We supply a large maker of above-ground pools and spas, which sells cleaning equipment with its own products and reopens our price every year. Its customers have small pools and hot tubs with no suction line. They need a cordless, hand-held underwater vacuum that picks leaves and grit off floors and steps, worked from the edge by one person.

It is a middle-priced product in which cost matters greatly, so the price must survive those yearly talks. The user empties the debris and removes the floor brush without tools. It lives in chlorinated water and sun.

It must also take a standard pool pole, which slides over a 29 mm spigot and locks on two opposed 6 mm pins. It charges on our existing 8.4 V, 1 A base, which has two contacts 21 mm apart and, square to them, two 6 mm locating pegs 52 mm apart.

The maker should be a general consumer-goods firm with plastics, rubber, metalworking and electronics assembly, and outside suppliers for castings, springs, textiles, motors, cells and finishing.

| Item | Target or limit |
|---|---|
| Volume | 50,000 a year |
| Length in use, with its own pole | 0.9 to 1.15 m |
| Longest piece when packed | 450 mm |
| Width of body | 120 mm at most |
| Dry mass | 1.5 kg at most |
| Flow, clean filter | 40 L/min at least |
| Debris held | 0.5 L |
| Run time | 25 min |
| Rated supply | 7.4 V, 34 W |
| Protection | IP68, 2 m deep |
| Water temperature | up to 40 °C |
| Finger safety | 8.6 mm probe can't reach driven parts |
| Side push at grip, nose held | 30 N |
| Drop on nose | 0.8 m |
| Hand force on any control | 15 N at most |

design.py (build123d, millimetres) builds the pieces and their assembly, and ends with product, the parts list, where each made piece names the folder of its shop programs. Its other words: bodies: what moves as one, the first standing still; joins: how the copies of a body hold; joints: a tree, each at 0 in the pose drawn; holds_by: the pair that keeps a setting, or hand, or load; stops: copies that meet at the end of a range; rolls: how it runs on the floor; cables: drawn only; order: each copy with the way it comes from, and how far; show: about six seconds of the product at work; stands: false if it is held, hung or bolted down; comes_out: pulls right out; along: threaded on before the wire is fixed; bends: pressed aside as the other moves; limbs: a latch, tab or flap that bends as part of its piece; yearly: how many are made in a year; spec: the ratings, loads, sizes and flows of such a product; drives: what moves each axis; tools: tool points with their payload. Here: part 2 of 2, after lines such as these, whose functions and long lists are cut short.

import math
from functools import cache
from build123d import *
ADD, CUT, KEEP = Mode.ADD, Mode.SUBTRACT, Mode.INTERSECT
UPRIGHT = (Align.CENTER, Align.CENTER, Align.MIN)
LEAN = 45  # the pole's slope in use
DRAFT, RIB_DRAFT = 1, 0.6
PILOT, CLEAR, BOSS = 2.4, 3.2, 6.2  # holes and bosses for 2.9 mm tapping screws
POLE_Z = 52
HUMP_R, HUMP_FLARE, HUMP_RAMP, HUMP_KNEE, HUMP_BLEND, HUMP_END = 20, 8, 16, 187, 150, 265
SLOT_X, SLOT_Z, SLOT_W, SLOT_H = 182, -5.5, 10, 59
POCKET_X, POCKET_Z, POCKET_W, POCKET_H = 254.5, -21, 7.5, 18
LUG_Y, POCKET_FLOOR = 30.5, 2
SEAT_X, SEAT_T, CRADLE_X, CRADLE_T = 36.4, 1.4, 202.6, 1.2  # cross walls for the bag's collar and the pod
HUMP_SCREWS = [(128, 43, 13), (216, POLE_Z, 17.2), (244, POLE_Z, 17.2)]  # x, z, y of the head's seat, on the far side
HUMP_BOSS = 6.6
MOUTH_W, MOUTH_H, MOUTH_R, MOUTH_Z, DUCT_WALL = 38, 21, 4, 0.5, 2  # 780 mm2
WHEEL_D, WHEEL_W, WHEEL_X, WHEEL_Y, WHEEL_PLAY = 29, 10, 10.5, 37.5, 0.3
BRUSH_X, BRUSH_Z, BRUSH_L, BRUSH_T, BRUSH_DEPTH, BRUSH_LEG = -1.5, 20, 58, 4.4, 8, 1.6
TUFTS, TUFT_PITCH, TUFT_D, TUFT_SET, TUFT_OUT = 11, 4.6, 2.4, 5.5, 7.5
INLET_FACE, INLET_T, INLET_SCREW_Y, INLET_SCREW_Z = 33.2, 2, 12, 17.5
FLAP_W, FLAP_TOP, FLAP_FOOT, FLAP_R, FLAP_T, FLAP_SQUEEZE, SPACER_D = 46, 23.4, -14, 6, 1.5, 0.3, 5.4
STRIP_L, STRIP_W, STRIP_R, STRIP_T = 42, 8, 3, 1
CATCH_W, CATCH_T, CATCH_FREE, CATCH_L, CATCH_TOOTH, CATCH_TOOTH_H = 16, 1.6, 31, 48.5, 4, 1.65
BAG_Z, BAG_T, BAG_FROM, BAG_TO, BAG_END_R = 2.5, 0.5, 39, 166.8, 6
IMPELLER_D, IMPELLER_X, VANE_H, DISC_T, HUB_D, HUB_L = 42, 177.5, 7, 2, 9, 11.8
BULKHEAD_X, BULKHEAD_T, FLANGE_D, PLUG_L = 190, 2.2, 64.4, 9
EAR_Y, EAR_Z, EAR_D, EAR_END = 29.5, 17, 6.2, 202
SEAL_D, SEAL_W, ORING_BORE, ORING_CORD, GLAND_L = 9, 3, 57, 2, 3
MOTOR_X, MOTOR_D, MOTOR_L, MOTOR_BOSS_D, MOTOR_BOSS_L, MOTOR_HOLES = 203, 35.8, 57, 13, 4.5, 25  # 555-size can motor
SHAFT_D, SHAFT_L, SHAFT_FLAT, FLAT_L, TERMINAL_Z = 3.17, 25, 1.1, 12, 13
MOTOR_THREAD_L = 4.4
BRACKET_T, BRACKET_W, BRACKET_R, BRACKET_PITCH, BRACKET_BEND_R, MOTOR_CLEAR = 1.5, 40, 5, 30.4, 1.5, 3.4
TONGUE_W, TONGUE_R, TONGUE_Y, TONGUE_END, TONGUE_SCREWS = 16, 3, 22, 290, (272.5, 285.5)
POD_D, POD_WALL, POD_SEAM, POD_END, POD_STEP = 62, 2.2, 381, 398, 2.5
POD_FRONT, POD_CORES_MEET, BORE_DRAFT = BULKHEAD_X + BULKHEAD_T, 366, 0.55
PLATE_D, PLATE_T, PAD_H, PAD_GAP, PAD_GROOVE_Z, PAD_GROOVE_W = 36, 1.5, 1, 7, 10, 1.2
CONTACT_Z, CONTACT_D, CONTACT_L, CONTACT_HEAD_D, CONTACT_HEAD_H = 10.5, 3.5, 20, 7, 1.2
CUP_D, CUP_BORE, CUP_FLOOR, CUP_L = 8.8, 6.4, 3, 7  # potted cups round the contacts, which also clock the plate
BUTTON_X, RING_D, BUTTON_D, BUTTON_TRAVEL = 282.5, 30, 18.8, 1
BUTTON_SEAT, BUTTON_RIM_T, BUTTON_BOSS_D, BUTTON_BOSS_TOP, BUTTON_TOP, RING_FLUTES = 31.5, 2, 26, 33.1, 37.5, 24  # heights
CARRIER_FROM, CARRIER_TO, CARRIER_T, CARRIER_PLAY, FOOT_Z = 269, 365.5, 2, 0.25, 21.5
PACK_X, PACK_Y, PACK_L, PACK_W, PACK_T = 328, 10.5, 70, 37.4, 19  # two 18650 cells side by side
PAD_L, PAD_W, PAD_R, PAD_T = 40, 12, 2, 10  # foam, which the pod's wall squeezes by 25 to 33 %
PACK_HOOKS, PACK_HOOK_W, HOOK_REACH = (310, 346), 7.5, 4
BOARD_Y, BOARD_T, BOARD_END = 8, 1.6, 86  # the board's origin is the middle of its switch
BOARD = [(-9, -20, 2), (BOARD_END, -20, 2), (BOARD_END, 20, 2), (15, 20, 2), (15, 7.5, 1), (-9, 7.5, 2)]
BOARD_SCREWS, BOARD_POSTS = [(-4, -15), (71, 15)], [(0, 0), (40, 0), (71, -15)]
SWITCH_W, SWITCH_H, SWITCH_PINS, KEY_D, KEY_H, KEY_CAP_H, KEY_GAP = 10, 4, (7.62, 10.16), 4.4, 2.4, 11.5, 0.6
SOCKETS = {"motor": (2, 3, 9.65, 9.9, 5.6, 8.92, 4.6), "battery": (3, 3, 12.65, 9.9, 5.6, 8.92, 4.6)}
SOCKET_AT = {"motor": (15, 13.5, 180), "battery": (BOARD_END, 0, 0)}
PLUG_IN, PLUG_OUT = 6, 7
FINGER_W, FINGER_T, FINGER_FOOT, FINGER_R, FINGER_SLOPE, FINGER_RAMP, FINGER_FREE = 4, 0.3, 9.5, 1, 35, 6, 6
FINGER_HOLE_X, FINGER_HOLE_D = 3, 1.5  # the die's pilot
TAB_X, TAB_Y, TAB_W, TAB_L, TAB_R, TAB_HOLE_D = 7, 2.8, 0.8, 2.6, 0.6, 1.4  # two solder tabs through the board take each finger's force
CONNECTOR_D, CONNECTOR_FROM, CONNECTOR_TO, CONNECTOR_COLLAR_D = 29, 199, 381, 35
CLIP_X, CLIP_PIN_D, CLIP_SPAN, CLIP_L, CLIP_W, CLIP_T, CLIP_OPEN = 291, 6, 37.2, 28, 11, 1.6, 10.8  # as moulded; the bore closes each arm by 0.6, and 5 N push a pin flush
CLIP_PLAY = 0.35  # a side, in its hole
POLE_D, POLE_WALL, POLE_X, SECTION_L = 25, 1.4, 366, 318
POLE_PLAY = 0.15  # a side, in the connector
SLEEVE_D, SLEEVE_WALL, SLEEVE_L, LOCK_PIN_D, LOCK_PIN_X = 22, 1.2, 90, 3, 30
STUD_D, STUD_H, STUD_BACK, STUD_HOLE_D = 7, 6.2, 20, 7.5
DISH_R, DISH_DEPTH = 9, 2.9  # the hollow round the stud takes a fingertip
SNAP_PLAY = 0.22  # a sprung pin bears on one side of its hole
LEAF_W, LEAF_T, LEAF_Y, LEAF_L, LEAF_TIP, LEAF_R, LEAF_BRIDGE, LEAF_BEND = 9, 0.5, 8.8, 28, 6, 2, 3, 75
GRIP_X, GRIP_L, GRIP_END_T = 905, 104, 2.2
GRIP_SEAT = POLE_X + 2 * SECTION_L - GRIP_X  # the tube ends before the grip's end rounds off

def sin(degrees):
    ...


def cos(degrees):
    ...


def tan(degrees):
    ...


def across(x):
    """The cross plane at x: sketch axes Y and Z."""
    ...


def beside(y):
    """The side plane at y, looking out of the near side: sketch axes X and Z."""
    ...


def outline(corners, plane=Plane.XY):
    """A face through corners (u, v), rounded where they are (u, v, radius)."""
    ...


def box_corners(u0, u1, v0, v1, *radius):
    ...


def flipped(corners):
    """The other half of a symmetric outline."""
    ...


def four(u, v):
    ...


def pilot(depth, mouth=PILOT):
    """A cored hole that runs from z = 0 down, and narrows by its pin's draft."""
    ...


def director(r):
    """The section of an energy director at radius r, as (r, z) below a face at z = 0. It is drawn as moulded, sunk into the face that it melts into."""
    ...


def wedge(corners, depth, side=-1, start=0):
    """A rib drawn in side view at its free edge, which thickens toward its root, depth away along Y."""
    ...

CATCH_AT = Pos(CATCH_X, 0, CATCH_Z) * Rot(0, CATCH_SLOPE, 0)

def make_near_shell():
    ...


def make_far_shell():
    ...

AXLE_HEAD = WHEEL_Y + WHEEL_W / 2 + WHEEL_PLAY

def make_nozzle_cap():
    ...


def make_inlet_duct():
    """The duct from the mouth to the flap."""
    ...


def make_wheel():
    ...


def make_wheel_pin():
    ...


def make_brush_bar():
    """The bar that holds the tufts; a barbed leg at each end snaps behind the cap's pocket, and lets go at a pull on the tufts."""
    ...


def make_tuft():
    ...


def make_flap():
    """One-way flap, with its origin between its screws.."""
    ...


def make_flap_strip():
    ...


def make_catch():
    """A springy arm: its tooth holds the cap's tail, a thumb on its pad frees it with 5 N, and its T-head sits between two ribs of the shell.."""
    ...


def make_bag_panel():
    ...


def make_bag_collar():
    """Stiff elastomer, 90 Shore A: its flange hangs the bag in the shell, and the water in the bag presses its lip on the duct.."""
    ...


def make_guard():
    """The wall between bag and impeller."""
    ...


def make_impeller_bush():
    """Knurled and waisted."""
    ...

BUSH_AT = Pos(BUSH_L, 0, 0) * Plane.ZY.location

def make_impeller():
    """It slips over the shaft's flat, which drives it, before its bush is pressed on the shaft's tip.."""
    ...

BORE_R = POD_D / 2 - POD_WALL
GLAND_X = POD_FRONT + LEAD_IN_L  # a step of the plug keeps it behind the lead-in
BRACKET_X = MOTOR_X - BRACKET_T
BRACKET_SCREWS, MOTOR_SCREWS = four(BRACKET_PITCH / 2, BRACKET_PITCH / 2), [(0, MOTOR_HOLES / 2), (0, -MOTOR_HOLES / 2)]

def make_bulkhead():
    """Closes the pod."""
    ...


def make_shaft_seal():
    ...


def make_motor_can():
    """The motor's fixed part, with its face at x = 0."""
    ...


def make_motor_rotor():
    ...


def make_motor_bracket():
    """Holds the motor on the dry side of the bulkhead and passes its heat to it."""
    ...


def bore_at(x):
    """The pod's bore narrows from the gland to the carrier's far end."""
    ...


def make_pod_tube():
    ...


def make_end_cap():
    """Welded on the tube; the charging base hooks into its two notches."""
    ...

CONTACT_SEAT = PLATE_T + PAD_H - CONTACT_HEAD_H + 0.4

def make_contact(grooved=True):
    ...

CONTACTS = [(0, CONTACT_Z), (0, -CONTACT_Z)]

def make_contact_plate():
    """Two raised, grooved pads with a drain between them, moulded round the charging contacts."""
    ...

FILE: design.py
def make_potting():
    """The epoxy that fills a cup and seals its contact."""
    with BuildPart() as potting:
        Cone(CUP_BORE / 2, CUP_BORE / 2 - 0.1, CUP_L - CUP_FLOOR, align=UPRIGHT)
        Hole(CONTACT_D / 2)
    return potting.part


FINGER_DROP = BOARD_Y + BOARD_T - CONTACT_D / 2
FINGER_LEG = (FINGER_DROP - (2 * FINGER_R + FINGER_T) * (1 - cos(FINGER_SLOPE))) / sin(FINGER_SLOPE)
FINGERS = [(BOARD_END + 0.5 - FINGER_FOOT, v) for v in (-CONTACT_Z, CONTACT_Z)]  # where each foot begins on the board
TAB_HOLES = [(TAB_X, side * (TAB_Y - TAB_R / 3)) for side in (1, -1)]


def make_charge_finger():
    """Its foot and tabs are soldered to the board, and its knuckle bears on a contact's tail.."""
    r, t = FINGER_R + FINGER_T / 2, FINGER_T
    with BuildPart() as finger:
        with BuildSketch(Plane.XZ):
            with BuildLine():
                foot = Line((0, t / 2), (FINGER_FOOT, t / 2))
                heel = JernArc(foot @ 1, foot % 1, r, -FINGER_SLOPE)
                leg = PolarLine(heel @ 1, FINGER_LEG, -FINGER_SLOPE)
                knuckle = JernArc(leg @ 1, leg % 1, r, 2 * FINGER_SLOPE)
                PolarLine(knuckle @ 1, FINGER_RAMP, FINGER_SLOPE)
            trace(line_width=t)
        extrude(amount=FINGER_W / 2, both=True)
        tab = [(TAB_Y, -TAB_L), (TAB_Y + t, -TAB_L), (TAB_Y + t, t, TAB_R + t), (0, t), (0, 0), (TAB_Y, 0, TAB_R)]
        for side in (1, -1):
            extrude(outline([(side * y, *rest) for y, *rest in tab], across(TAB_X)), TAB_W / 2, both=True)
        with Locations((FINGER_HOLE_X, 0, t)):
            Hole(FINGER_HOLE_D / 2, 2 * t)
    return finger.part


KEY_Z = BOARD_T + SWITCH_H + 0.2 + BUTTON_TRAVEL  # the key cap's rim above the board's underside
KEY_SOCKET = BOARD_T + SWITCH_H + KEY_H - KEY_Z
KEY_TOP = BOARD_Y + KEY_Z + KEY_CAP_H


def make_button():
    """Soft dome with a sealing rim and a post; z = 0 is its seat."""
    r, top, post = BUTTON_D / 2, BUTTON_TOP - BUTTON_SEAT, KEY_TOP + KEY_GAP - BUTTON_SEAT
    with BuildPart() as button:
        revolve(outline([(0, post), (3, post, 0.5), (3.4, top - 1.9, 0.6), (r - 1.1, top - 1.9, 0.8), (r - 1, 0), (r + 1.7, 0), (r + 1.7, BUTTON_RIM_T), (r, BUTTON_RIM_T),
                         (r - 0.1, top - 0.7, 1.6), (5.6, top - 0.7), (5, top, 0.8), (0, top)], Plane.XZ), Axis.Z)
    return button.part


def make_button_ring():
    """Serrated ring that squeezes the button's rim; z = 0 is the top of the pod's boss."""
    r, eye, skirt = RING_D / 2, BUTTON_D / 2 + 0.2, BUTTON_BOSS_D / 2 + 0.05
    with BuildPart() as ring:
        revolve(outline([(eye, 0), *director(BUTTON_BOSS_D / 2 - 0.7), (skirt, 0), (skirt, -1.9), (r, -1.9), (r - 0.1, 2.9, 1), (eye + 2.2, 2.9), (eye + 1.8, 2.3), (eye, 2.3, 0.5)], Plane.XZ), Axis.Z)
        with BuildSketch(Plane.XY.offset(0.4)), PolarLocations(r + 0.4, RING_FLUTES):
            Circle(1)
        extrude(amount=3, mode=CUT)
    return ring.part


def make_key_cap():
    """Lengthens the switch's key to the button's post.."""
    r = KEY_D / 2
    with BuildPart() as cap:
        revolve(outline([(r + 0.2, 0), (r + 1.6, 0), (r + 1.4, KEY_CAP_H, 0.6), (0, KEY_CAP_H), (0, KEY_CAP_H - 1.5), (r - 0.6, KEY_CAP_H - 1.5),
                         (r - 0.5, KEY_SOCKET), (r - 0.04, KEY_SOCKET), (r - 0.04, 0.2)], Plane.XZ), Axis.Z)
    return cap.part


def hook_slice(x):
    """The drafted width of a battery hook, and of the window under it."""
    return wedge(box_corners(x - PACK_HOOK_W / 2, x + PACK_HOOK_W / 2, -BORE_R, BORE_R), 22, start=20)


def make_carrier():
    """Board on the near side, battery cradle on the far side.."""
    face, side, front, back = CARRIER_T / 2, PACK_W / 2, PACK_X - PACK_L / 2 - 0.5, PACK_X + PACK_L / 2 + 0.5
    with BuildPart() as carrier:
        edge = [(x, bore_at(x) - CARRIER_PLAY) for x in (CARRIER_TO, CARRIER_FROM)]
        extrude(outline([(*corner, 0.3) for corner in (*edge, *flipped(edge))], Plane.XZ), face, both=True)
        with BuildPart():  # end walls, and feet beside the board: they bear all round the pod's bore
            for x in (front - 1.3, back):
                add(wedge(box_corners(x, x + 1.3, -BORE_R, BORE_R), BORE_R, start=BORE_R))
                for low, high in ((FOOT_Z, BORE_R), (-BORE_R, -FOOT_Z)):
                    add(wedge(box_corners(x, x + 1.3, low, high), 20, side=1, start=-20))
            revolve(outline([(CARRIER_FROM, 0), (CARRIER_TO, 0), *[(x, r - 0.05) for x, r in edge]]), Axis.X, mode=KEEP)
            extrude(outline([(-6.6, PACK_Y - 3, 2), (6.6, PACK_Y - 3, 2), (7.2, 30), (-7.2, 30)], Plane((back - 1, 0, 0), x_dir=(0, 0, 1), z_dir=(-1, 0, 0))), 4, dir=(1, 0, 0), mode=CUT)
        hook = [(face, side + 0.25), (PACK_Y + 2.5, side + 0.1), (PACK_Y + HOOK_REACH, side - 0.7), (PACK_Y + HOOK_REACH + 0.6, side - 0.7), (PACK_Y + 7, side + 0.4), (PACK_Y + 7, side + 1.4), (face, side + 1.8)]
        for x in PACK_HOOKS:
            for way in (1, -1):
                for section, mode in ((hook, ADD), (box_corners(-face, face, side - 2.75, side + 0.25), CUT)):
                    with BuildPart(mode=mode):
                        extrude(outline([(y, way * z) for y, z in section], across(x)), PACK_HOOK_W, both=True)
                        add(hook_slice(x), mode=KEEP)
        cheek, top = TONGUE_W / 2 + 0.05, TONGUE_Y + BRACKET_T
        half = [(face, cheek + 2.2), (top, cheek + 1.8), (top, cheek + 0.4), (top - 0.6, cheek), (TONGUE_Y, cheek)]
        for x in TONGUE_SCREWS:  # ribs whose cheeks line the carrier up with the bracket's tongue
            with BuildPart():
                extrude(outline([*half, *flipped(half)], across(x)), 2, both=True)
                add(wedge(box_corners(x - 0.55, x + 0.55, -BORE_R, BORE_R), BORE_R, start=top + 1), mode=KEEP)
        with Locations(Plane((0, face, 0), x_dir=(1, 0, 0), z_dir=(0, 1, 0))), Locations(*[(x, 0) for x in TONGUE_SCREWS]):
            Cone(BOSS / 2 + 0.1, BOSS / 2 - 0.15, TONGUE_Y - face, align=UPRIGHT)
            with Locations((0, 0, TONGUE_Y - face)):
                add(pilot(TONGUE_Y - face), mode=CUT)
        with Locations(beside(-face)), Locations((BUTTON_X, 0)):
            with Locations(*BOARD_SCREWS):
                Cone(BOSS / 2, BOSS / 2 - 0.1, BOARD_Y - face, align=UPRIGHT)
                with Locations((0, 0, BOARD_Y - face)):
                    add(pilot(BOARD_Y + face - 0.5), mode=CUT)
            with Locations(*BOARD_POSTS):
                Cone(1.5, 1.3, BOARD_Y - face, align=UPRIGHT)
    return carrier.part


def make_battery():
    with BuildPart() as pack:
        with BuildSketch(Plane.YZ):
            SlotOverall(PACK_W, PACK_T, rotation=90)
        extrude(amount=PACK_L / 2, both=True)
        fillet(pack.edges().filter_by(Axis.X, reverse=True), 1.5)
    return pack.part


def make_battery_pad():
    with BuildPart() as pad:
        extrude(outline(box_corners(-PAD_L / 2, PAD_L / 2, -PAD_W / 2, PAD_W / 2, PAD_R)), PAD_T)
    return pad.part


def socket_place(name):
    u, v, turn = SOCKET_AT[name]
    return Pos(u, v, BOARD_T) * Rot(0, 0, turn)


def socket_pins(name):
    poles, pitch, *_, pins, _ = SOCKETS[name]
    return [(-pins, (k - (poles - 1) / 2) * pitch) for k in range(poles)]


def make_board():
    with BuildPart() as board:
        extrude(outline(BOARD), BOARD_T)
        with Locations(*BOARD_SCREWS):
            Hole(CLEAR / 2)
        with GridLocations(*SWITCH_PINS, 2, 2):
            Hole(0.45)
        with Locations(*FINGERS), Locations(*TAB_HOLES):
            Hole(TAB_HOLE_D / 2)
        for name, (*_, peg) in SOCKETS.items():
            with Locations(socket_place(name)):
                with Locations(*socket_pins(name)):
                    Hole(0.5)
                with Locations((-peg, 0)):
                    Hole(1.5)
    return board.part


def make_socket(name):
    """A keyed side-entry header, with its mouth at x = 0."""
    _, _, width, depth, height, _, peg = SOCKETS[name]
    with BuildPart() as socket:
        extrude(outline(box_corners(-depth, 0, -width / 2, width / 2)), height)
        with Locations((0, 0, height / 2)):
            Box(2 * PLUG_IN, width - 1.8, height - 1.8, mode=CUT)
        with Locations((0, 1, height)):
            Box(2 * PLUG_IN, 1.4, 2, mode=CUT)
        with BuildSketch():
            with Locations(*socket_pins(name)):
                Circle(0.42)
            with Locations((-peg, 0)):
                Circle(1.45)
        extrude(amount=-3.2)
    return socket.part


def make_plug(name):
    _, _, width, _, height, _, _ = SOCKETS[name]
    with BuildPart() as plug:
        with BuildSketch(across(-PLUG_IN)):
            with Locations((0, height / 2)):
                Rectangle(width - 1.76, height - 1.8)
            with Locations((1, height - 0.6)):
                Rectangle(1.2, 1.2)
        extrude(amount=PLUG_IN + PLUG_OUT)
    return plug.part


def make_switch_body():
    with BuildPart() as body:
        Box(SWITCH_W, SWITCH_W + 1.4, SWITCH_H, align=UPRIGHT)
        with Locations((0, 0, SWITCH_H)):
            Hole(KEY_D / 2 + 0.05, SWITCH_H - 0.5)
        with BuildSketch(), GridLocations(*SWITCH_PINS, 2, 2):
            Circle(0.38)
        extrude(amount=-3.2)
    return body.part


def make_switch_key():
    """Released, it stands 6.4 above the board."""
    with BuildPart() as key, Locations((0, 0, 0.5 + BUTTON_TRAVEL)):
        Cylinder(KEY_D / 2, SWITCH_H + KEY_H - 0.5 - BUTTON_TRAVEL, align=UPRIGHT)
    return key.part


# ---------------------------------------------------------------- pole

SLEEVE_END = POLE_X - SLEEVE_L / 2


def connector_bore():
    """Drawn from both ends; its waist steadies the pole's sleeve, and its step stops the pole."""
    seat, waist = SLEEVE_D / 2 + POLE_PLAY, SLEEVE_END + 1
    return [(CONNECTOR_FROM, seat + (waist - CONNECTOR_FROM) * tan(RIB_DRAFT)), (waist, seat), (POLE_X, seat + (POLE_X - waist) * tan(RIB_DRAFT)), (POLE_X, POLE_D / 2 + POLE_PLAY),
            (CONNECTOR_TO - 0.5, POLE_D / 2 + 2 * POLE_PLAY), (CONNECTOR_TO, POLE_D / 2 + 0.6)]


def make_connector():
    r = CONNECTOR_D / 2
    with BuildPart() as connector:
        revolve(outline([*connector_bore(), (CONNECTOR_TO, r, 0.8), (HUMP_END + 2, r, 1), (HUMP_END + 1.8, CONNECTOR_COLLAR_D / 2, 0.6),
                         (HUMP_END + 0.1, CONNECTOR_COLLAR_D / 2), (HUMP_END + 0.1, r), (CONNECTOR_FROM, r, 0.5)]), Axis.X)
        with BuildSketch(Plane.XZ):
            with Locations(*[(x, 0) for x, _, _ in HUMP_SCREWS[1:]]):  # the shell's bosses pin it
                Circle(HUMP_BOSS / 2 + 0.25)
            with Locations((CLIP_X, 0)):
                Circle(CLIP_PIN_D / 2 + CLIP_PLAY)
        extrude(amount=r + 1, both=True, mode=CUT)
        for side in (1, -1):
            with Locations(Plane((POLE_X - STUD_BACK, side * r, 0), z_dir=(0, side, 0))):
                Hole(STUD_HOLE_D / 2, r)
                with Locations((0, 0, DISH_R - DISH_DEPTH)):
                    Sphere(DISH_R, mode=CUT)
    return connector.part


def make_v_clip():
    """Sprung pins for a standard pole, with the origin between them."""
    half = [(-CLIP_L - 3, 3.6, 3.2), (-5, CLIP_OPEN), (5, CLIP_OPEN, 0.5), (5, CLIP_OPEN - CLIP_T, 0.5), (-4.8, CLIP_OPEN - CLIP_T), (CLIP_T - CLIP_L - 3, 2.3, 1.8)]
    with BuildPart() as clip:
        extrude(outline([*half[::-1], *flipped(half[::-1])]), CLIP_W / 2, both=True, taper=DRAFT)
        for side in (1, -1):
            revolve(outline([(0, side * (CLIP_OPEN - 1)), (CLIP_PIN_D / 2, side * (CLIP_OPEN - 1)), (CLIP_PIN_D / 2, side * CLIP_SPAN / 2, 1.5), (0, side * CLIP_SPAN / 2)]), Axis.Y)
        for way_up in (1, -1):  # the pins are cored
            with BuildSketch(Plane.XY.offset(way_up * 0.8)), GridLocations(0, CLIP_OPEN + CLIP_SPAN / 2 - 1.6, 1, 2):
                RectangleRounded(2.6, CLIP_SPAN / 2 - CLIP_OPEN - 2.4, 0.8)
            extrude(amount=way_up * CLIP_PIN_D / 2, mode=CUT)
    return clip.part


def make_pole_tube():
    """Starts at x = 0; the hole near its upper end takes the next section's stud."""
    with BuildPart() as tube:
        with BuildSketch(Plane.YZ):
            Circle(POLE_D / 2)
            Circle(POLE_D / 2 - POLE_WALL, mode=CUT)
        extrude(amount=SECTION_L)
        with Locations(Plane((SECTION_L - STUD_BACK, POLE_D / 2, 0), z_dir=(0, 1, 0))):
            Hole(STUD_HOLE_D / 2, 5)
        with Locations((LOCK_PIN_X, 0, 0)):
            Hole(LOCK_PIN_D / 2)
    return tube.part


def make_pole_sleeve():
    with BuildPart() as sleeve:
        with BuildSketch(Plane.YZ):
            Circle(SLEEVE_D / 2)
            Circle(SLEEVE_D / 2 - SLEEVE_WALL, mode=CUT)
        extrude(amount=SLEEVE_L / 2, both=True)
        with Locations(Plane((-STUD_BACK, -SLEEVE_D / 2, 0), z_dir=(0, -1, 0))):
            Hole(STUD_HOLE_D / 2, 5)
        with Locations((LOCK_PIN_X, 0, 0)):
            Hole(LOCK_PIN_D / 2)
    return sleeve.part


def make_spring_pin():
    with BuildPart() as pin:
        Cylinder(LOCK_PIN_D / 2 + 0.02, POLE_D)
        chamfer(pin.edges().filter_by(GeomType.CIRCLE), 0.3)
        Hole(LOCK_PIN_D / 2 - 0.6)
    return pin.part


LEAF_BACK = (2 * LEAF_Y - LEAF_T - LEAF_R - LEAF_BRIDGE - (LEAF_R + LEAF_T) * sin(LEAF_BEND)) / cos(LEAF_BEND)  # the free leg's length


def make_spring_button():
    """A hairpin spring with a drawn stud: the stud's leg lies on z = 0, and the other leg presses on the sleeve."""
    r, t, stud = LEAF_R, LEAF_T, STUD_D / 2
    with BuildPart() as spring:
        with BuildSketch(Plane.XZ):
            with BuildLine():
                leg = Line((-LEAF_TIP, t / 2), (LEAF_L, t / 2))
                first = JernArc(leg @ 1, leg % 1, r + t / 2, 90)
                bridge = PolarLine(first @ 1, LEAF_BRIDGE, 90)
                second = JernArc(bridge @ 1, bridge % 1, r + t / 2, LEAF_BEND)
                PolarLine(second @ 1, LEAF_BACK, 90 + LEAF_BEND)
            trace(line_width=t)
        extrude(amount=LEAF_W / 2, both=True)
        revolve(outline([(0, 0.5 - STUD_H), (0.9, 0.5 - STUD_H), (1.3, -STUD_H), (stud - 0.3, -STUD_H, 1.6), (stud, 0), (0, 0)], Plane.XZ), Axis.Z)
        revolve(outline([(0, 2 * t - STUD_H), (stud - 0.3 - t, 2 * t - STUD_H, 1), (stud - t, t), (0, t)], Plane.XZ), Axis.Z, mode=CUT)
    return spring.part


def make_grip():
    bore, r = 0.975 * POLE_D / 2, POLE_D / 2 + 1  # stretched over the pole
    with BuildPart() as grip:
        with BuildSketch():
            with BuildLine():
                Polyline((GRIP_L, 0), (GRIP_L - GRIP_END_T, 0), (GRIP_L - GRIP_END_T - 0.6, bore - 3.7), (GRIP_SEAT + 2, bore - 1.4), (GRIP_SEAT, bore - 1), (GRIP_SEAT, bore),
                         (1, bore), (0, bore + 0.5), (0, r), (2, r + 0.6), (7, r + 0.6))
                Spline((7, r + 0.6), (24, r), (52, r + 0.7), (78, r), (GRIP_L - 7, r + 0.4), tangents=[(1, 0), (1, 0)])
                TangentArc((GRIP_L - 7, r + 0.4), (GRIP_L - 1, r - 4), tangent=(1, 0))
                TangentArc((GRIP_L, 0), (GRIP_L - 1, r - 4), tangent=(0, 1))
            make_face()
            with Locations(*[(x, r + 1.3) for x in (4.5, 44, 48, 52, 56)], (GRIP_L - 9, r + 1)):  # grooves
                Circle(1, mode=CUT)
        revolve(axis=Axis.X)
    return grip.part


# ---------------------------------------------------------------- standard parts

def make_screw(d, length, head_d, tip):
    """Pan head, cross recess; the shank points to -z."""
    r, point = d / 2, 0.8 * d if tip else 0.36
    with BuildPart() as screw:
        revolve(outline([(0, -length), (0.3 if tip else r - 0.35, -length), (r, point - length), (r, 0), (head_d / 2, 0), (head_d / 2, 1.3), (head_d / 3, 2.4), (0, 2.4)], Plane.XZ), Axis.Z)
        with Locations((0, 0, 2.4)):
            Box(2.9, 0.6, 2.4, mode=CUT)
            Box(0.6, 2.9, 2.4, mode=CUT)
    return screw.part


def make_tapping_screw(length):
    return make_screw(2.9, length, 5.5, tip=True)


def make_o_ring():
    with BuildPart() as ring:
        Torus((ORING_BORE + ORING_CORD) / 2, ORING_CORD / 2)
    return ring.part


# ---------------------------------------------------------------- assembly

POSE = Pos(0, 0, WHEEL_D / 2 - WHEEL_X * sin(LEAN)) * Rot(0, -LEAN, 0)  # on its wheels
BOARD_AT = Pos(BUTTON_X, -BOARD_Y, 0) * Plane.XZ.location
SECTIONS = [Pos(POLE_X + k * SECTION_L, 0, POLE_Z) * Rot(180 * k, 0, 0) for k in range(2)]  # the upper stud looks to the far side
LEAF_AT = Pos(SNAP_PLAY - STUD_BACK, -LEAF_Y, 0) * Rot(-90, 0, 0)
FORE, AFT, NEAR, FAR, UP, DOWN = (-1, 0, 0), (1, 0, 0), (0, -1, 0), (0, 1, 0), (0, 0, 1), (0, 0, -1)
STRIP_X = INLET_FACE + FLAP_T - FLAP_SQUEEZE


def at(x, y=0, z=0, facing=None):
    """A place in the body frame; facing is where the piece's z points."""
    turn = {None: Location(), AFT: Plane.YZ.location, FORE: Plane.ZY.location, NEAR: Rot(90, 0, 0), FAR: Rot(-90, 0, 0)}[facing]
    return POSE * Pos(x, y, z) * turn


def point(x, y=0, z=0):
    return [round(v, 3) for v in at(x, y, z).position]


def way(x, y, z):
    return [round(v, 4) for v in (x * cos(LEAN) - z * sin(LEAN), y, x * sin(LEAN) + z * cos(LEAN))]


if __name__ == "__main__":
    wheel, wheel_pin, tuft, bag_panel, seal, contact = make_wheel(), make_wheel_pin(), make_tuft(), make_bag_panel(), make_shaft_seal(), make_contact()
    potting, finger = make_potting(), make_charge_finger()
    pole_tube, pole_sleeve, spring_pin, spring_button = make_pole_tube(), make_pole_sleeve(), make_spring_pin(), make_spring_button()
    screw, long_screw, duct_screw, motor_screw = make_tapping_screw(9.5), make_tapping_screw(25), make_tapping_screw(13), make_screw(3, 5, 5.6, tip=False)
    assembly = Compound(children=[
        POSE * make_near_shell(),  # Near shell-1
        POSE * make_far_shell(),  # Far shell-1
        *[at(x, seat, z, FAR) * long_screw for x, z, seat in HUMP_SCREWS],  # Hump screw
        *[at(POCKET_X, side[1] * (LUG_Y + POCKET_FLOOR + 0.1), POCKET_Z, side) * screw for side in (NEAR, FAR)],  # Pocket screw
        POSE * CATCH_AT * make_catch(),  # Catch-1
        POSE * make_nozzle_cap(),  # Nozzle cap-1
        POSE * make_inlet_duct(),  # Inlet duct-1
        *[at(WHEEL_X, side[1] * WHEEL_Y, 0, side) * wheel for side in (NEAR, FAR)],  # Wheel
        *[at(WHEEL_X, side[1] * AXLE_HEAD, 0, side) * wheel_pin for side in (NEAR, FAR)],  # Wheel pin
        at(BRUSH_X, 0, BRUSH_Z) * make_brush_bar(),  # Brush bar-1
        *[at(BRUSH_X, (k - (TUFTS - 1) / 2) * TUFT_PITCH, BRUSH_Z) * tuft for k in range(TUFTS)],  # Tuft
        at(INLET_FACE, 0, INLET_SCREW_Z, AFT) * make_flap(),  # Flap-1
        at(STRIP_X, 0, INLET_SCREW_Z, AFT) * make_flap_strip(),  # Flap strip-1
        *[at(STRIP_X + STRIP_T, y, INLET_SCREW_Z, AFT) * duct_screw for y in (-INLET_SCREW_Y, INLET_SCREW_Y)],  # Duct screw
        at(SEAT_X, 0, BAG_Z, AFT) * make_bag_collar(),  # Bag collar-1
        *[at(0, 0, BAG_Z) * Rot(turn, 0, 0) * bag_panel for turn in (0, 180)],  # Bag panel
        POSE * make_guard(),  # Guard-1
        at(IMPELLER_X) * make_impeller(),  # Impeller-1
        at(IMPELLER_X) * BUSH_AT * make_impeller_bush(),  # Impeller bush-1
        POSE * make_bulkhead(),  # Bulkhead-1
        *[at(POD_FRONT + k * SEAL_W) * seal for k in range(2)],  # Shaft seal
        at(GLAND_X + GLAND_L / 2, facing=AFT) * make_o_ring(),  # Pod O-ring-1
        *[at(BULKHEAD_X, y, z, FORE) * screw for y, z in four(EAR_Y, EAR_Z)],  # Bulkhead screw
        at(MOTOR_X) * make_motor_can(),  # Motor can-1
        at(MOTOR_X) * make_motor_rotor(),  # Motor rotor-1
        at(BRACKET_X) * make_motor_bracket(),  # Motor bracket-1
        *[at(BRACKET_X, 0, z, FORE) * motor_screw for z in (-MOTOR_HOLES / 2, MOTOR_HOLES / 2)],  # Motor screw
        *[at(MOTOR_X, y, z, AFT) * screw for y, z in BRACKET_SCREWS],  # Bracket screw
        POSE * make_carrier(),  # Carrier-1
        *[at(x, TONGUE_Y + BRACKET_T, 0, FAR) * screw for x in TONGUE_SCREWS],  # Carrier screw
        at(PACK_X, PACK_Y + PACK_T / 2, 0, FAR) * make_battery_pad(),  # Battery pad-1
        at(PACK_X, PACK_Y) * make_battery(),  # Battery pack-1
        POSE * BOARD_AT * make_board(),  # Control board-1
        *[POSE * BOARD_AT * Pos(u, v, BOARD_T) * screw for u, v in BOARD_SCREWS],  # Board screw
        POSE * BOARD_AT * socket_place("motor") * make_socket("motor"),  # Motor socket-1
        POSE * BOARD_AT * socket_place("motor") * make_plug("motor"),  # Motor plug-1
        POSE * BOARD_AT * socket_place("battery") * make_socket("battery"),  # Battery socket-1
        POSE * BOARD_AT * socket_place("battery") * make_plug("battery"),  # Battery plug-1
        *[POSE * BOARD_AT * Pos(u, v, BOARD_T) * finger for u, v in FINGERS],  # Charge finger
        POSE * BOARD_AT * Pos(0, 0, BOARD_T) * make_switch_body(),  # Switch body-1
        POSE * BOARD_AT * Pos(0, 0, BOARD_T) * make_switch_key(),  # Switch key-1
        POSE * BOARD_AT * Pos(0, 0, KEY_Z) * make_key_cap(),  # Key cap-1
        POSE * make_pod_tube(),  # Pod tube-1
        at(POD_SEAM) * make_end_cap(),  # End cap-1
        at(POD_END - PLATE_T, facing=AFT) * make_contact_plate(),  # Contact plate-1
        *[at(POD_END - PLATE_T + CONTACT_SEAT, 0, z, AFT) * contact for _, z in CONTACTS],  # Contact
        *[at(POD_END - PLATE_T - CUP_L, 0, z, AFT) * potting for _, z in CONTACTS],  # Potting
        at(BUTTON_X, -BUTTON_SEAT, 0, NEAR) * make_button(),  # Button-1
        at(BUTTON_X, -BUTTON_BOSS_TOP, 0, NEAR) * make_button_ring(),  # Button ring-1
        at(0, 0, POLE_Z) * make_connector(),  # Connector-1
        at(CLIP_X - CLIP_PLAY + 0.03, 0, POLE_Z) * make_v_clip(),  # V-clip-1
        *[POSE * place * pole_tube for place in SECTIONS],  # Pole tube
        *[POSE * place * pole_sleeve for place in SECTIONS],  # Pole sleeve
        *[POSE * place * Pos(LOCK_PIN_X, 0, 0) * spring_pin for place in SECTIONS],  # Spring pin
        *[POSE * place * LEAF_AT * spring_button for place in SECTIONS],  # Spring button
        at(GRIP_X, 0, POLE_Z) * make_grip(),  # Grip-1
    ])


def made(name, material, finish, **more):
    return {name: {"folder": name.lower().replace(" ", "_").replace("-", "_"), "material": material, "finish": finish, **more}}


def bought(name, what, finish, material, grams, **more):
    return {name: {"bought": what, "finish": finish, "material": material, "grams": grams, **more}}


def copies(name, count):
    return [f"{name}-{k + 1}" for k in range(count)]


def put(what, source=None, travel=30, **more):
    return {"put": what if isinstance(what, list) else [what], **({"from": way(*source), "travel": travel} if source else {}), **more}


def lead(d, colour, *stations):
    return {"d": d, "finish": f"{colour} plastic", "through": [["frame", point(*where), way(*heading)] for where, heading in stations]}


def plug_pole(name, pole):
    """Where a pole's wire leaves its plug."""
    return tuple((BOARD_AT * socket_place(name) * Pos(PLUG_OUT, socket_pins(name)[pole][1], SOCKETS[name][4] / 2)).position)


def pack_lead(pole, d, colour):
    """A short loop round the carrier's end, between the two contacts."""
    x, y, z = plug_pole("battery", pole)
    return lead(d, colour, ((PACK_X + PACK_L / 2, PACK_Y + 1, z), AFT), ((x + 1, PACK_Y + 1, z), AFT), ((x + 12, -0.5, z), NEAR), ((x + 1, y, z), FORE), ((x, y, z), FORE))


WHITE, TURQUOISE, GREY, MAGENTA = "#f4f4f4 plastic", "#2fa9c6 plastic", "#939395 plastic", "#b02a80 plastic"
MOTOR = "brushed DC motor, 555 size, 7.4 V, 4.5 A, 22 W at 3000 rpm, stainless D-shaft"
SWITCH = "momentary push switch 10 x 10, 1 mm travel, 6.5 N, 24 V 50 mA (Multimec 5G)"  # three times the water's push on the dome at 2 m
TAG_X = MOTOR_X + MOTOR_L + 5

product = {
    "name": "Cordless pool and spa vacuum",
    "yearly": 50000,
    "pieces": {
        **made("Near shell", "ASA", WHITE), **made("Far shell", "ASA", WHITE), **made("Nozzle cap", "ASA", TURQUOISE),
        **made("Catch", "acetal (POM)", TURQUOISE, flexible=True), **made("Inlet duct", "ASA", TURQUOISE),
        **made("Wheel", "acetal (POM)", "#38383a plastic"), **made("Wheel pin", "stainless steel 316", "stainless steel"),
        **made("Brush bar", "PP", TURQUOISE), **made("Flap", "silicone", "#c8d4d8 rubber"), **made("Flap strip", "stainless steel 316", "stainless steel"),
        **made("Bag collar", "TPE", "#2fa9c6 rubber"), **made("Bag panel", "fabric", "white fabric"),
        **made("Guard", "ABS", "black plastic"), **made("Impeller", "PP-GF30", "black plastic"), **made("Bulkhead", "PP-GF30", "black plastic"),
        **made("Impeller bush", "stainless steel 316", "stainless steel"),
        **made("Motor bracket", "galvanised steel DX51D", "zinc steel"), **made("Carrier", "ABS V0", "black plastic"),
        **made("Battery pad", "foam", "black foam"), **made("Control board", "FR4", "green plastic"), **made("Key cap", "acetal (POM)", "white plastic"),
        **made("Pod tube", "ASA", GREY), **made("End cap", "ASA", "#a9a9ab plastic"), **made("Contact plate", "ASA", "black plastic"),
        **made("Contact", "stainless steel 316", "stainless steel"), **made("Charge finger", "phosphor bronze", "tin", flexible=True),
        **made("Button", "silicone", "#b02a80 rubber"), **made("Button ring", "ASA", MAGENTA),
        **made("Connector", "PP-GF30", GREY), **made("V-clip", "acetal (POM)", MAGENTA, flexible=True),
        **made("Pole tube", "aluminium 6063-T6", "aluminium"), **made("Pole sleeve", "aluminium 6063-T6", "aluminium"),
        **made("Grip", "TPE", "#8e8e90 rubber"),
        **{name: {"bought": size, "finish": "stainless steel", "material": "stainless steel 316"} for name, size in {
            "Hump screw": "TAPPING 2.9x25", "Pocket screw": "TAPPING 2.9x9.5", "Duct screw": "TAPPING 2.9x13", "Bulkhead screw": "TAPPING 2.9x9.5",
            "Bracket screw": "TAPPING 2.9x9.5", "Carrier screw": "TAPPING 2.9x9.5", "Board screw": "TAPPING 2.9x9.5",
            "Motor screw": "ISO7045 M3x5"}.items()},  # the motor's screws go in with thread lock
        "Pod O-ring": {"bought": f"ORING {ORING_BORE}x{ORING_CORD}", "material": "rubber NBR"},
        **bought("Shaft seal", "rotary shaft lip seal 3.17 x 9 x 3, NBR, greased", "black rubber", "rubber NBR", 0.2),
        **bought("Tuft", "nylon bristle tuft 2.4 x 13", "white plastic", "PA6", 0.05),
        **bought("Spring button", "snap button spring clip for tubes, single end, 7 mm head, stainless", "stainless steel", "stainless spring steel 301", 3.3, flexible=True),
        **bought("Spring pin", "spring pin ISO 8752 3 x 25, stainless", "stainless steel", "stainless steel 304", 0.8),
        **bought("Motor can", MOTOR, "zinc steel", "steel", 150,
                 threads=[{"male": False, "d": 3, "pitch": 0.5, "from": [0, 0, z], "to": [MOTOR_THREAD_L, 0, z]} for z in (-MOTOR_HOLES / 2, MOTOR_HOLES / 2)]),
        **bought("Motor rotor", MOTOR, "stainless steel", "stainless steel", 75),

        **bought("Battery pack", "Li-ion battery pack 2S 18650, 7.4 V 2000 mAh, 15 A, with protection circuit and thermistor", "#2f62b8 plastic", "PVC", 96),  # the material is its sleeve's
        **bought("Switch body", SWITCH, "black plastic", "PBT", 0.7), **bought("Switch key", SWITCH, "white plastic", "PBT", 0.1),
        **bought("Motor socket", "Micro-Fit 3.0 header 43650-0200, 2 poles, 8.5 A", "black plastic", "PA6", 0.7),
        **bought("Motor plug", "Micro-Fit 3.0 latching plug 43645-0200, 2 poles, 8.5 A", "black plastic", "PA6", 0.6),
        **bought("Battery socket", "Micro-Fit 3.0 header 43650-0300, 3 poles, 8.5 A", "black plastic", "PA6", 0.9),
        **bought("Battery plug", "Micro-Fit 3.0 latching plug 43645-0300, 3 poles, 8.5 A", "black plastic", "PA6", 0.8),
        **bought("Potting", "flexible epoxy potting resin", "black plastic", "epoxy", 0.1),
    },
    "bodies": {"frame": ["Near shell-1"], "near wheel": ["Wheel-1"], "far wheel": ["Wheel-2"], "rotor": ["Motor rotor-1", "Impeller-1", "Impeller bush-1"], "key": ["Switch key-1", "Key cap-1"],
               **{f"{name} section": [f"{piece}-{k}" for piece in ("Pole tube", "Pole sleeve", "Spring pin", "Spring button")] + ["Grip-1"] * (k == 2)
                  for name, k in (("lower", 1), ("upper", 2))}},
    "joins": [
        ["Nozzle cap-1", "Near shell-1", "snap"], ["Nozzle cap-1", "Far shell-1", "snap"],  # on their hook; below, the catch's tooth holds it, and a thumb frees it
        ["Brush bar-1", "Nozzle cap-1", "snap"], *[[pin, "Inlet duct-1", "press"] for pin in copies("Wheel pin", 2)],
        *[[name, "Brush bar-1", "press"] for name in copies("Tuft", TUFTS)],  # each is driven in with a wire anchor
        ["Bag panel-1", "Bag panel-2", "sew"], *[[panel, "Bag collar-1", "sew"] for panel in copies("Bag panel", 2)],
        ["Impeller-1", "Impeller bush-1", "overmould"], ["Impeller bush-1", "Motor rotor-1", "press"], *[[name, "Bulkhead-1", "press"] for name in copies("Shaft seal", 2)],
        ["Battery pad-1", "Battery pack-1", "glue"], ["Battery pack-1", "Carrier-1", "snap"], ["Key cap-1", "Switch key-1", "press"], ["Switch body-1", "Control board-1", "solder"],
        *[[f"{name} socket-1", "Control board-1", "solder"] for name in ("Motor", "Battery")], *[[name, "Control board-1", "solder"] for name in copies("Charge finger", 2)],
        *[[f"{name} plug-1", f"{name} socket-1", "press"] for name in ("Motor", "Battery")],  # they latch
        ["End cap-1", "Pod tube-1", "weld"], ["Contact plate-1", "End cap-1", "weld"], ["Button ring-1", "Pod tube-1", "weld"],  # ultrasonic; the first of each pair has the energy director
        *[["Contact plate-1", name, "overmould"] for name in copies("Contact", 2)], ["V-clip-1", "Connector-1", "snap"], ["Grip-1", "Pole tube-2", "press"],
        *[[f"Potting-{k}", other, "glue"] for k in (1, 2) for other in (f"Contact-{k}", "Contact plate-1")],
        *[[f"Pole sleeve-{k}", f"Pole tube-{k}", "glue"] for k in (1, 2)],  # epoxy fills the 0.1 gap, so that the sleeve can't rock on its pin
        *[[f"Spring pin-{k}", f"{piece}-{k}", "press"] for k in (1, 2) for piece in ("Pole tube", "Pole sleeve")],
        *[[f"Spring button-{k}", f"Pole sleeve-{k}", "clamp"] for k in (1, 2)],  # it spreads in the bore, with its stud in the hole
    ],
    "joints": [
        {"name": "impeller", "type": "hinge", "on": "frame", "moves": "rotor", "at": point(MOTOR_X), "axis": way(*AFT)},
        {"name": "near wheel", "type": "hinge", "on": "frame", "moves": "near wheel", "at": point(WHEEL_X, -WHEEL_Y), "axis": FAR},
        {"name": "far wheel", "type": "hinge", "on": "frame", "moves": "far wheel", "at": point(WHEEL_X, WHEEL_Y), "axis": FAR},
        {"name": "button", "type": "slide", "on": "frame", "moves": "key", "at": point(BUTTON_X, -BOARD_Y - KEY_Z), "axis": FAR, "range": [0, BUTTON_TRAVEL],
         "holds_by": ["Switch key-1", "Switch body-1"]},
        *[{"name": f"{name} section", "type": "slide", "on": on, "moves": f"{name} section", "at": point(*SECTIONS[k - 1].position), "axis": way(*AFT), "range": [0, 70],
           "comes_out": True, "holds_by": "hand"}  # its spring button latches it at 0, and only while it is drawn out does a hand hold it
          for name, k, on in (("lower", 1, "frame"), ("upper", 2, "lower section"))],
    ],
    "stops": [{"joint": "button", "at": BUTTON_TRAVEL, "between": ["Switch key-1", "Switch body-1"]},
              {"joint": "lower section", "at": 0, "between": ["Pole tube-1", "Connector-1"]}, {"joint": "upper section", "at": 0, "between": ["Pole tube-2", "Pole tube-1"]}],
    "bends": [["Spring button-1", "Connector-1"], ["Spring button-2", "Pole tube-1"]],  # a thumb pushes the stud in, and the bore then keeps it there
    "limbs": [
        {"name": "flap", "of": "Flap-1", "box": [[-FLAP_W / 2 - 1, FLAP_FOOT - INLET_SCREW_Z - 1, -1], [FLAP_W / 2 + 1, -STRIP_W / 2 - 1, FLAP_T + 1]],
         "at": point(INLET_FACE + FLAP_T, 0, INLET_SCREW_Z - STRIP_W / 2 - 1), "axis": NEAR, "range": [0, 70]},
        {"name": "catch", "of": "Catch-1", "box": [[-1, -CATCH_W, -4], [CATCH_FREE - 1, CATCH_W, 3]], "at": point(*(CATCH_AT * Pos(CATCH_FREE - 1, 0, CATCH_T / 2)).position), "axis": FAR, "range": [0, 3.8]},  # the tooth is free at 3
        {"name": "clip pin", "of": "V-clip-1", "box": [[3 - CLIP_L, -CLIP_SPAN, -CLIP_W], [CLIP_L, 0, CLIP_W]],
         "at": point(CLIP_X + 3 - CLIP_L, -3.8, POLE_Z), "axis": way(*UP), "range": [0, 9.5]},  # the far pin bends alike, and the clip floats 1 mm forward as they go in
    ],
    # Direct drive: at 3300 rpm and 46 L/min the impeller takes 15 W, and seals and disc friction 4, so the motor runs under its rating, at 0.055 N m and 3.6 A.
    "drives": [{"joint": "impeller", "by": ["Motor can-1", "Motor rotor-1"], "rated": 0.07, "peak": 0.22, "speed": 19800}],
    "tools": [{"on": "Inlet duct-1", "at": point(3, 0, MOUTH_Z), "payload_kg": 0.5}],  # a full bag
    "rolls": {"along": [1, 0, 0], "wheels": [["near wheel", "Wheel-1"], ["far wheel", "Wheel-2"]]},
    "stands": False,
    # Rails and leads
    #   VBAT 7.4 V, 3.6 A, rated for 4.5 (14 A for some 50 ms at the start): pack, battery plug, 0.75 mm2, 10 A fuse F1; the third wire is the pack's thermistor
    #   motor: VBAT, motor plug, 0.75 mm2, low-side MOSFET Q1 and 10 mR shunt, freewheel diode D2
    #   +5V, 10 mA: regulator U2 for the controller U1, which reads the button SW1, the shunt, the pack's voltage, its thermistor and the charger's voltage
    #   the button is the stop: each press toggles Q1, and U1 also opens it on stall, dry running, low voltage or heat; U1's program is left out
    #   charge 8.4 V, 1 A, regulated and shown by the mains adaptor's lamp: contacts, charge fingers, 2 A fuse F2, back-to-back MOSFETs Q2 and Q3 (0.1 ohm);
    #   U1 closes them only while the adaptor is there and the pack is at 0 to 45 C, so wet contacts stay dead. Adaptor and base are left out
    "cables": [
        pack_lead(0, 1.8, "black"), pack_lead(1, 1.1, "white"), pack_lead(2, 1.8, "red"),
        lead(1.8, "red", (plug_pole("motor", 0), FORE), ((TAG_X + 9, *plug_pole("motor", 0)[1:]), FORE), ((TAG_X, -3, TERMINAL_Z), FAR), ((TAG_X, -0.3, TERMINAL_Z), FAR)),
        lead(1.8, "black", (plug_pole("motor", 1), FORE), ((TAG_X + 11, -13.5, 10), (-0.9, -0.1, -0.35)), ((TAG_X + 1, -13, -3), (-0.2, 0.2, -0.95)), ((TAG_X, -3, -TERMINAL_Z), FAR),
             ((TAG_X, -0.3, -TERMINAL_Z), FAR)),
    ],
    "order": [
        {"group": "board", "steps": [put("Control board-1"), put([*copies("Charge finger", 2), "Motor socket-1", "Battery socket-1"], NEAR, 10),
                                     put(["Switch body-1", "Switch key-1"], NEAR, 10), put("Key cap-1", NEAR, 10)]},
        {"group": "tray", "steps": [put("Carrier-1"), put("Battery pack-1", FAR), put("Battery pad-1", FAR), put("@board", NEAR), put(copies("Board screw", 2), NEAR),
                                    put("Battery plug-1", AFT, 10)]},
        {"group": "motor", "steps": [put(["Motor can-1", "Motor rotor-1"]), put("Motor bracket-1", FORE, 115), put(copies("Motor screw", 2), FORE)]},
        {"group": "impeller", "steps": [put("Impeller bush-1"), put("Impeller-1", AFT, 15)]},
        {"group": "end", "steps": [put(copies("Contact", 2)), put("Contact plate-1", FORE, 25), put(copies("Potting", 2), in_place="poured"), put("End cap-1", FORE, 35)]},
        {"group": "housing", "steps": [put("Pod tube-1"), put("@end", AFT), put("Button-1", NEAR), put("Button ring-1", NEAR)]},  # welded while it is empty
        {"group": "pod", "steps": [
            put("Bulkhead-1"), put("Shaft seal-1", AFT), put("Shaft seal-2", AFT), put("Pod O-ring-1", AFT), put("@motor", AFT), put(copies("Bracket screw", 4), AFT, 90),
            put("@impeller", FORE),  # pressed on while an anvil can still back the shaft's other end
            put("@tray", NEAR, 60), put(copies("Carrier screw", 2), FAR), put("Motor plug-1", FORE, 8),
            put("@housing", AFT, 200), put(copies("Bulkhead screw", 4), FORE)]},
        {"group": "connector", "steps": [put("Connector-1"), put("V-clip-1", FORE, 100)]},
        {"group": "bag", "steps": [put("Bag collar-1"), put("Bag panel-1", UP, 40), put("Bag panel-2", DOWN, 40)]},
        {"group": "duct", "steps": [put("Inlet duct-1"), put("Wheel-1", NEAR), put("Wheel pin-1", NEAR), put("Wheel-2", FAR), put("Wheel pin-2", FAR)]},
        {"group": "brush", "steps": [put("Brush bar-1"), put(copies("Tuft", TUFTS), FORE, 10)]},
        {"group": "nozzle", "steps": [put("Nozzle cap-1"), put("@brush", FORE), put("@duct", AFT, 55), put("Flap-1", AFT), put("Flap strip-1", AFT), put(copies("Duct screw", 2), AFT)]},
        *[{"group": f"section {k}", "steps": [put(f"Pole tube-{k}"), put(f"Pole sleeve-{k}", FORE, 50), put(f"Spring pin-{k}", UP), put(f"Spring button-{k}", FORE, 60),
                                              *[put("Grip-1", AFT, GRIP_L)] * (k == 2)]} for k in (1, 2)],
        put("Near shell-1"), put("Catch-1", FAR), put("Guard-1", FAR, 60), put("@pod", FAR, 60), put("@connector", FAR, 40), put("Far shell-1", FAR, 60),
        put(copies("Hump screw", 3), FAR, 40), put("Pocket screw-1", NEAR), put("Pocket screw-2", FAR),
        put("@bag", FORE, 151), put("@nozzle", FORE, 40), put("@section 1", AFT, 65), put("@section 2", AFT, 50),
    ],
    "show": [
        {"move": {"button": BUTTON_TRAVEL}, "seconds": 0.4},
        {"move": {"button": 0, "impeller": 720, "flap": 60}, "seconds": 0.8},
        {"move": {"roll": -250, "impeller": 3600}, "seconds": 2, "steady": True},
        {"move": {"roll": 0, "impeller": 6480}, "seconds": 2, "steady": True},
        {"move": {"button": BUTTON_TRAVEL, "impeller": 6840}, "seconds": 0.4},
        {"move": {"button": 0, "flap": 0}, "seconds": 0.6},
    ],
    "spec": {
        "grams": 1200,
        "volts": 7.4, "watts": 34, "ip": 68, "run_hours": 0.42,
        "flows": [{"of": "water", "bar": 0.2, "in": point(8, 0, MOUTH_Z), "out": point(SLOT_X, -44, 0), "open": {"flap": 70}, "shut": {"flap": 0}, "bore": 6}],  # between the vanes
    },
}
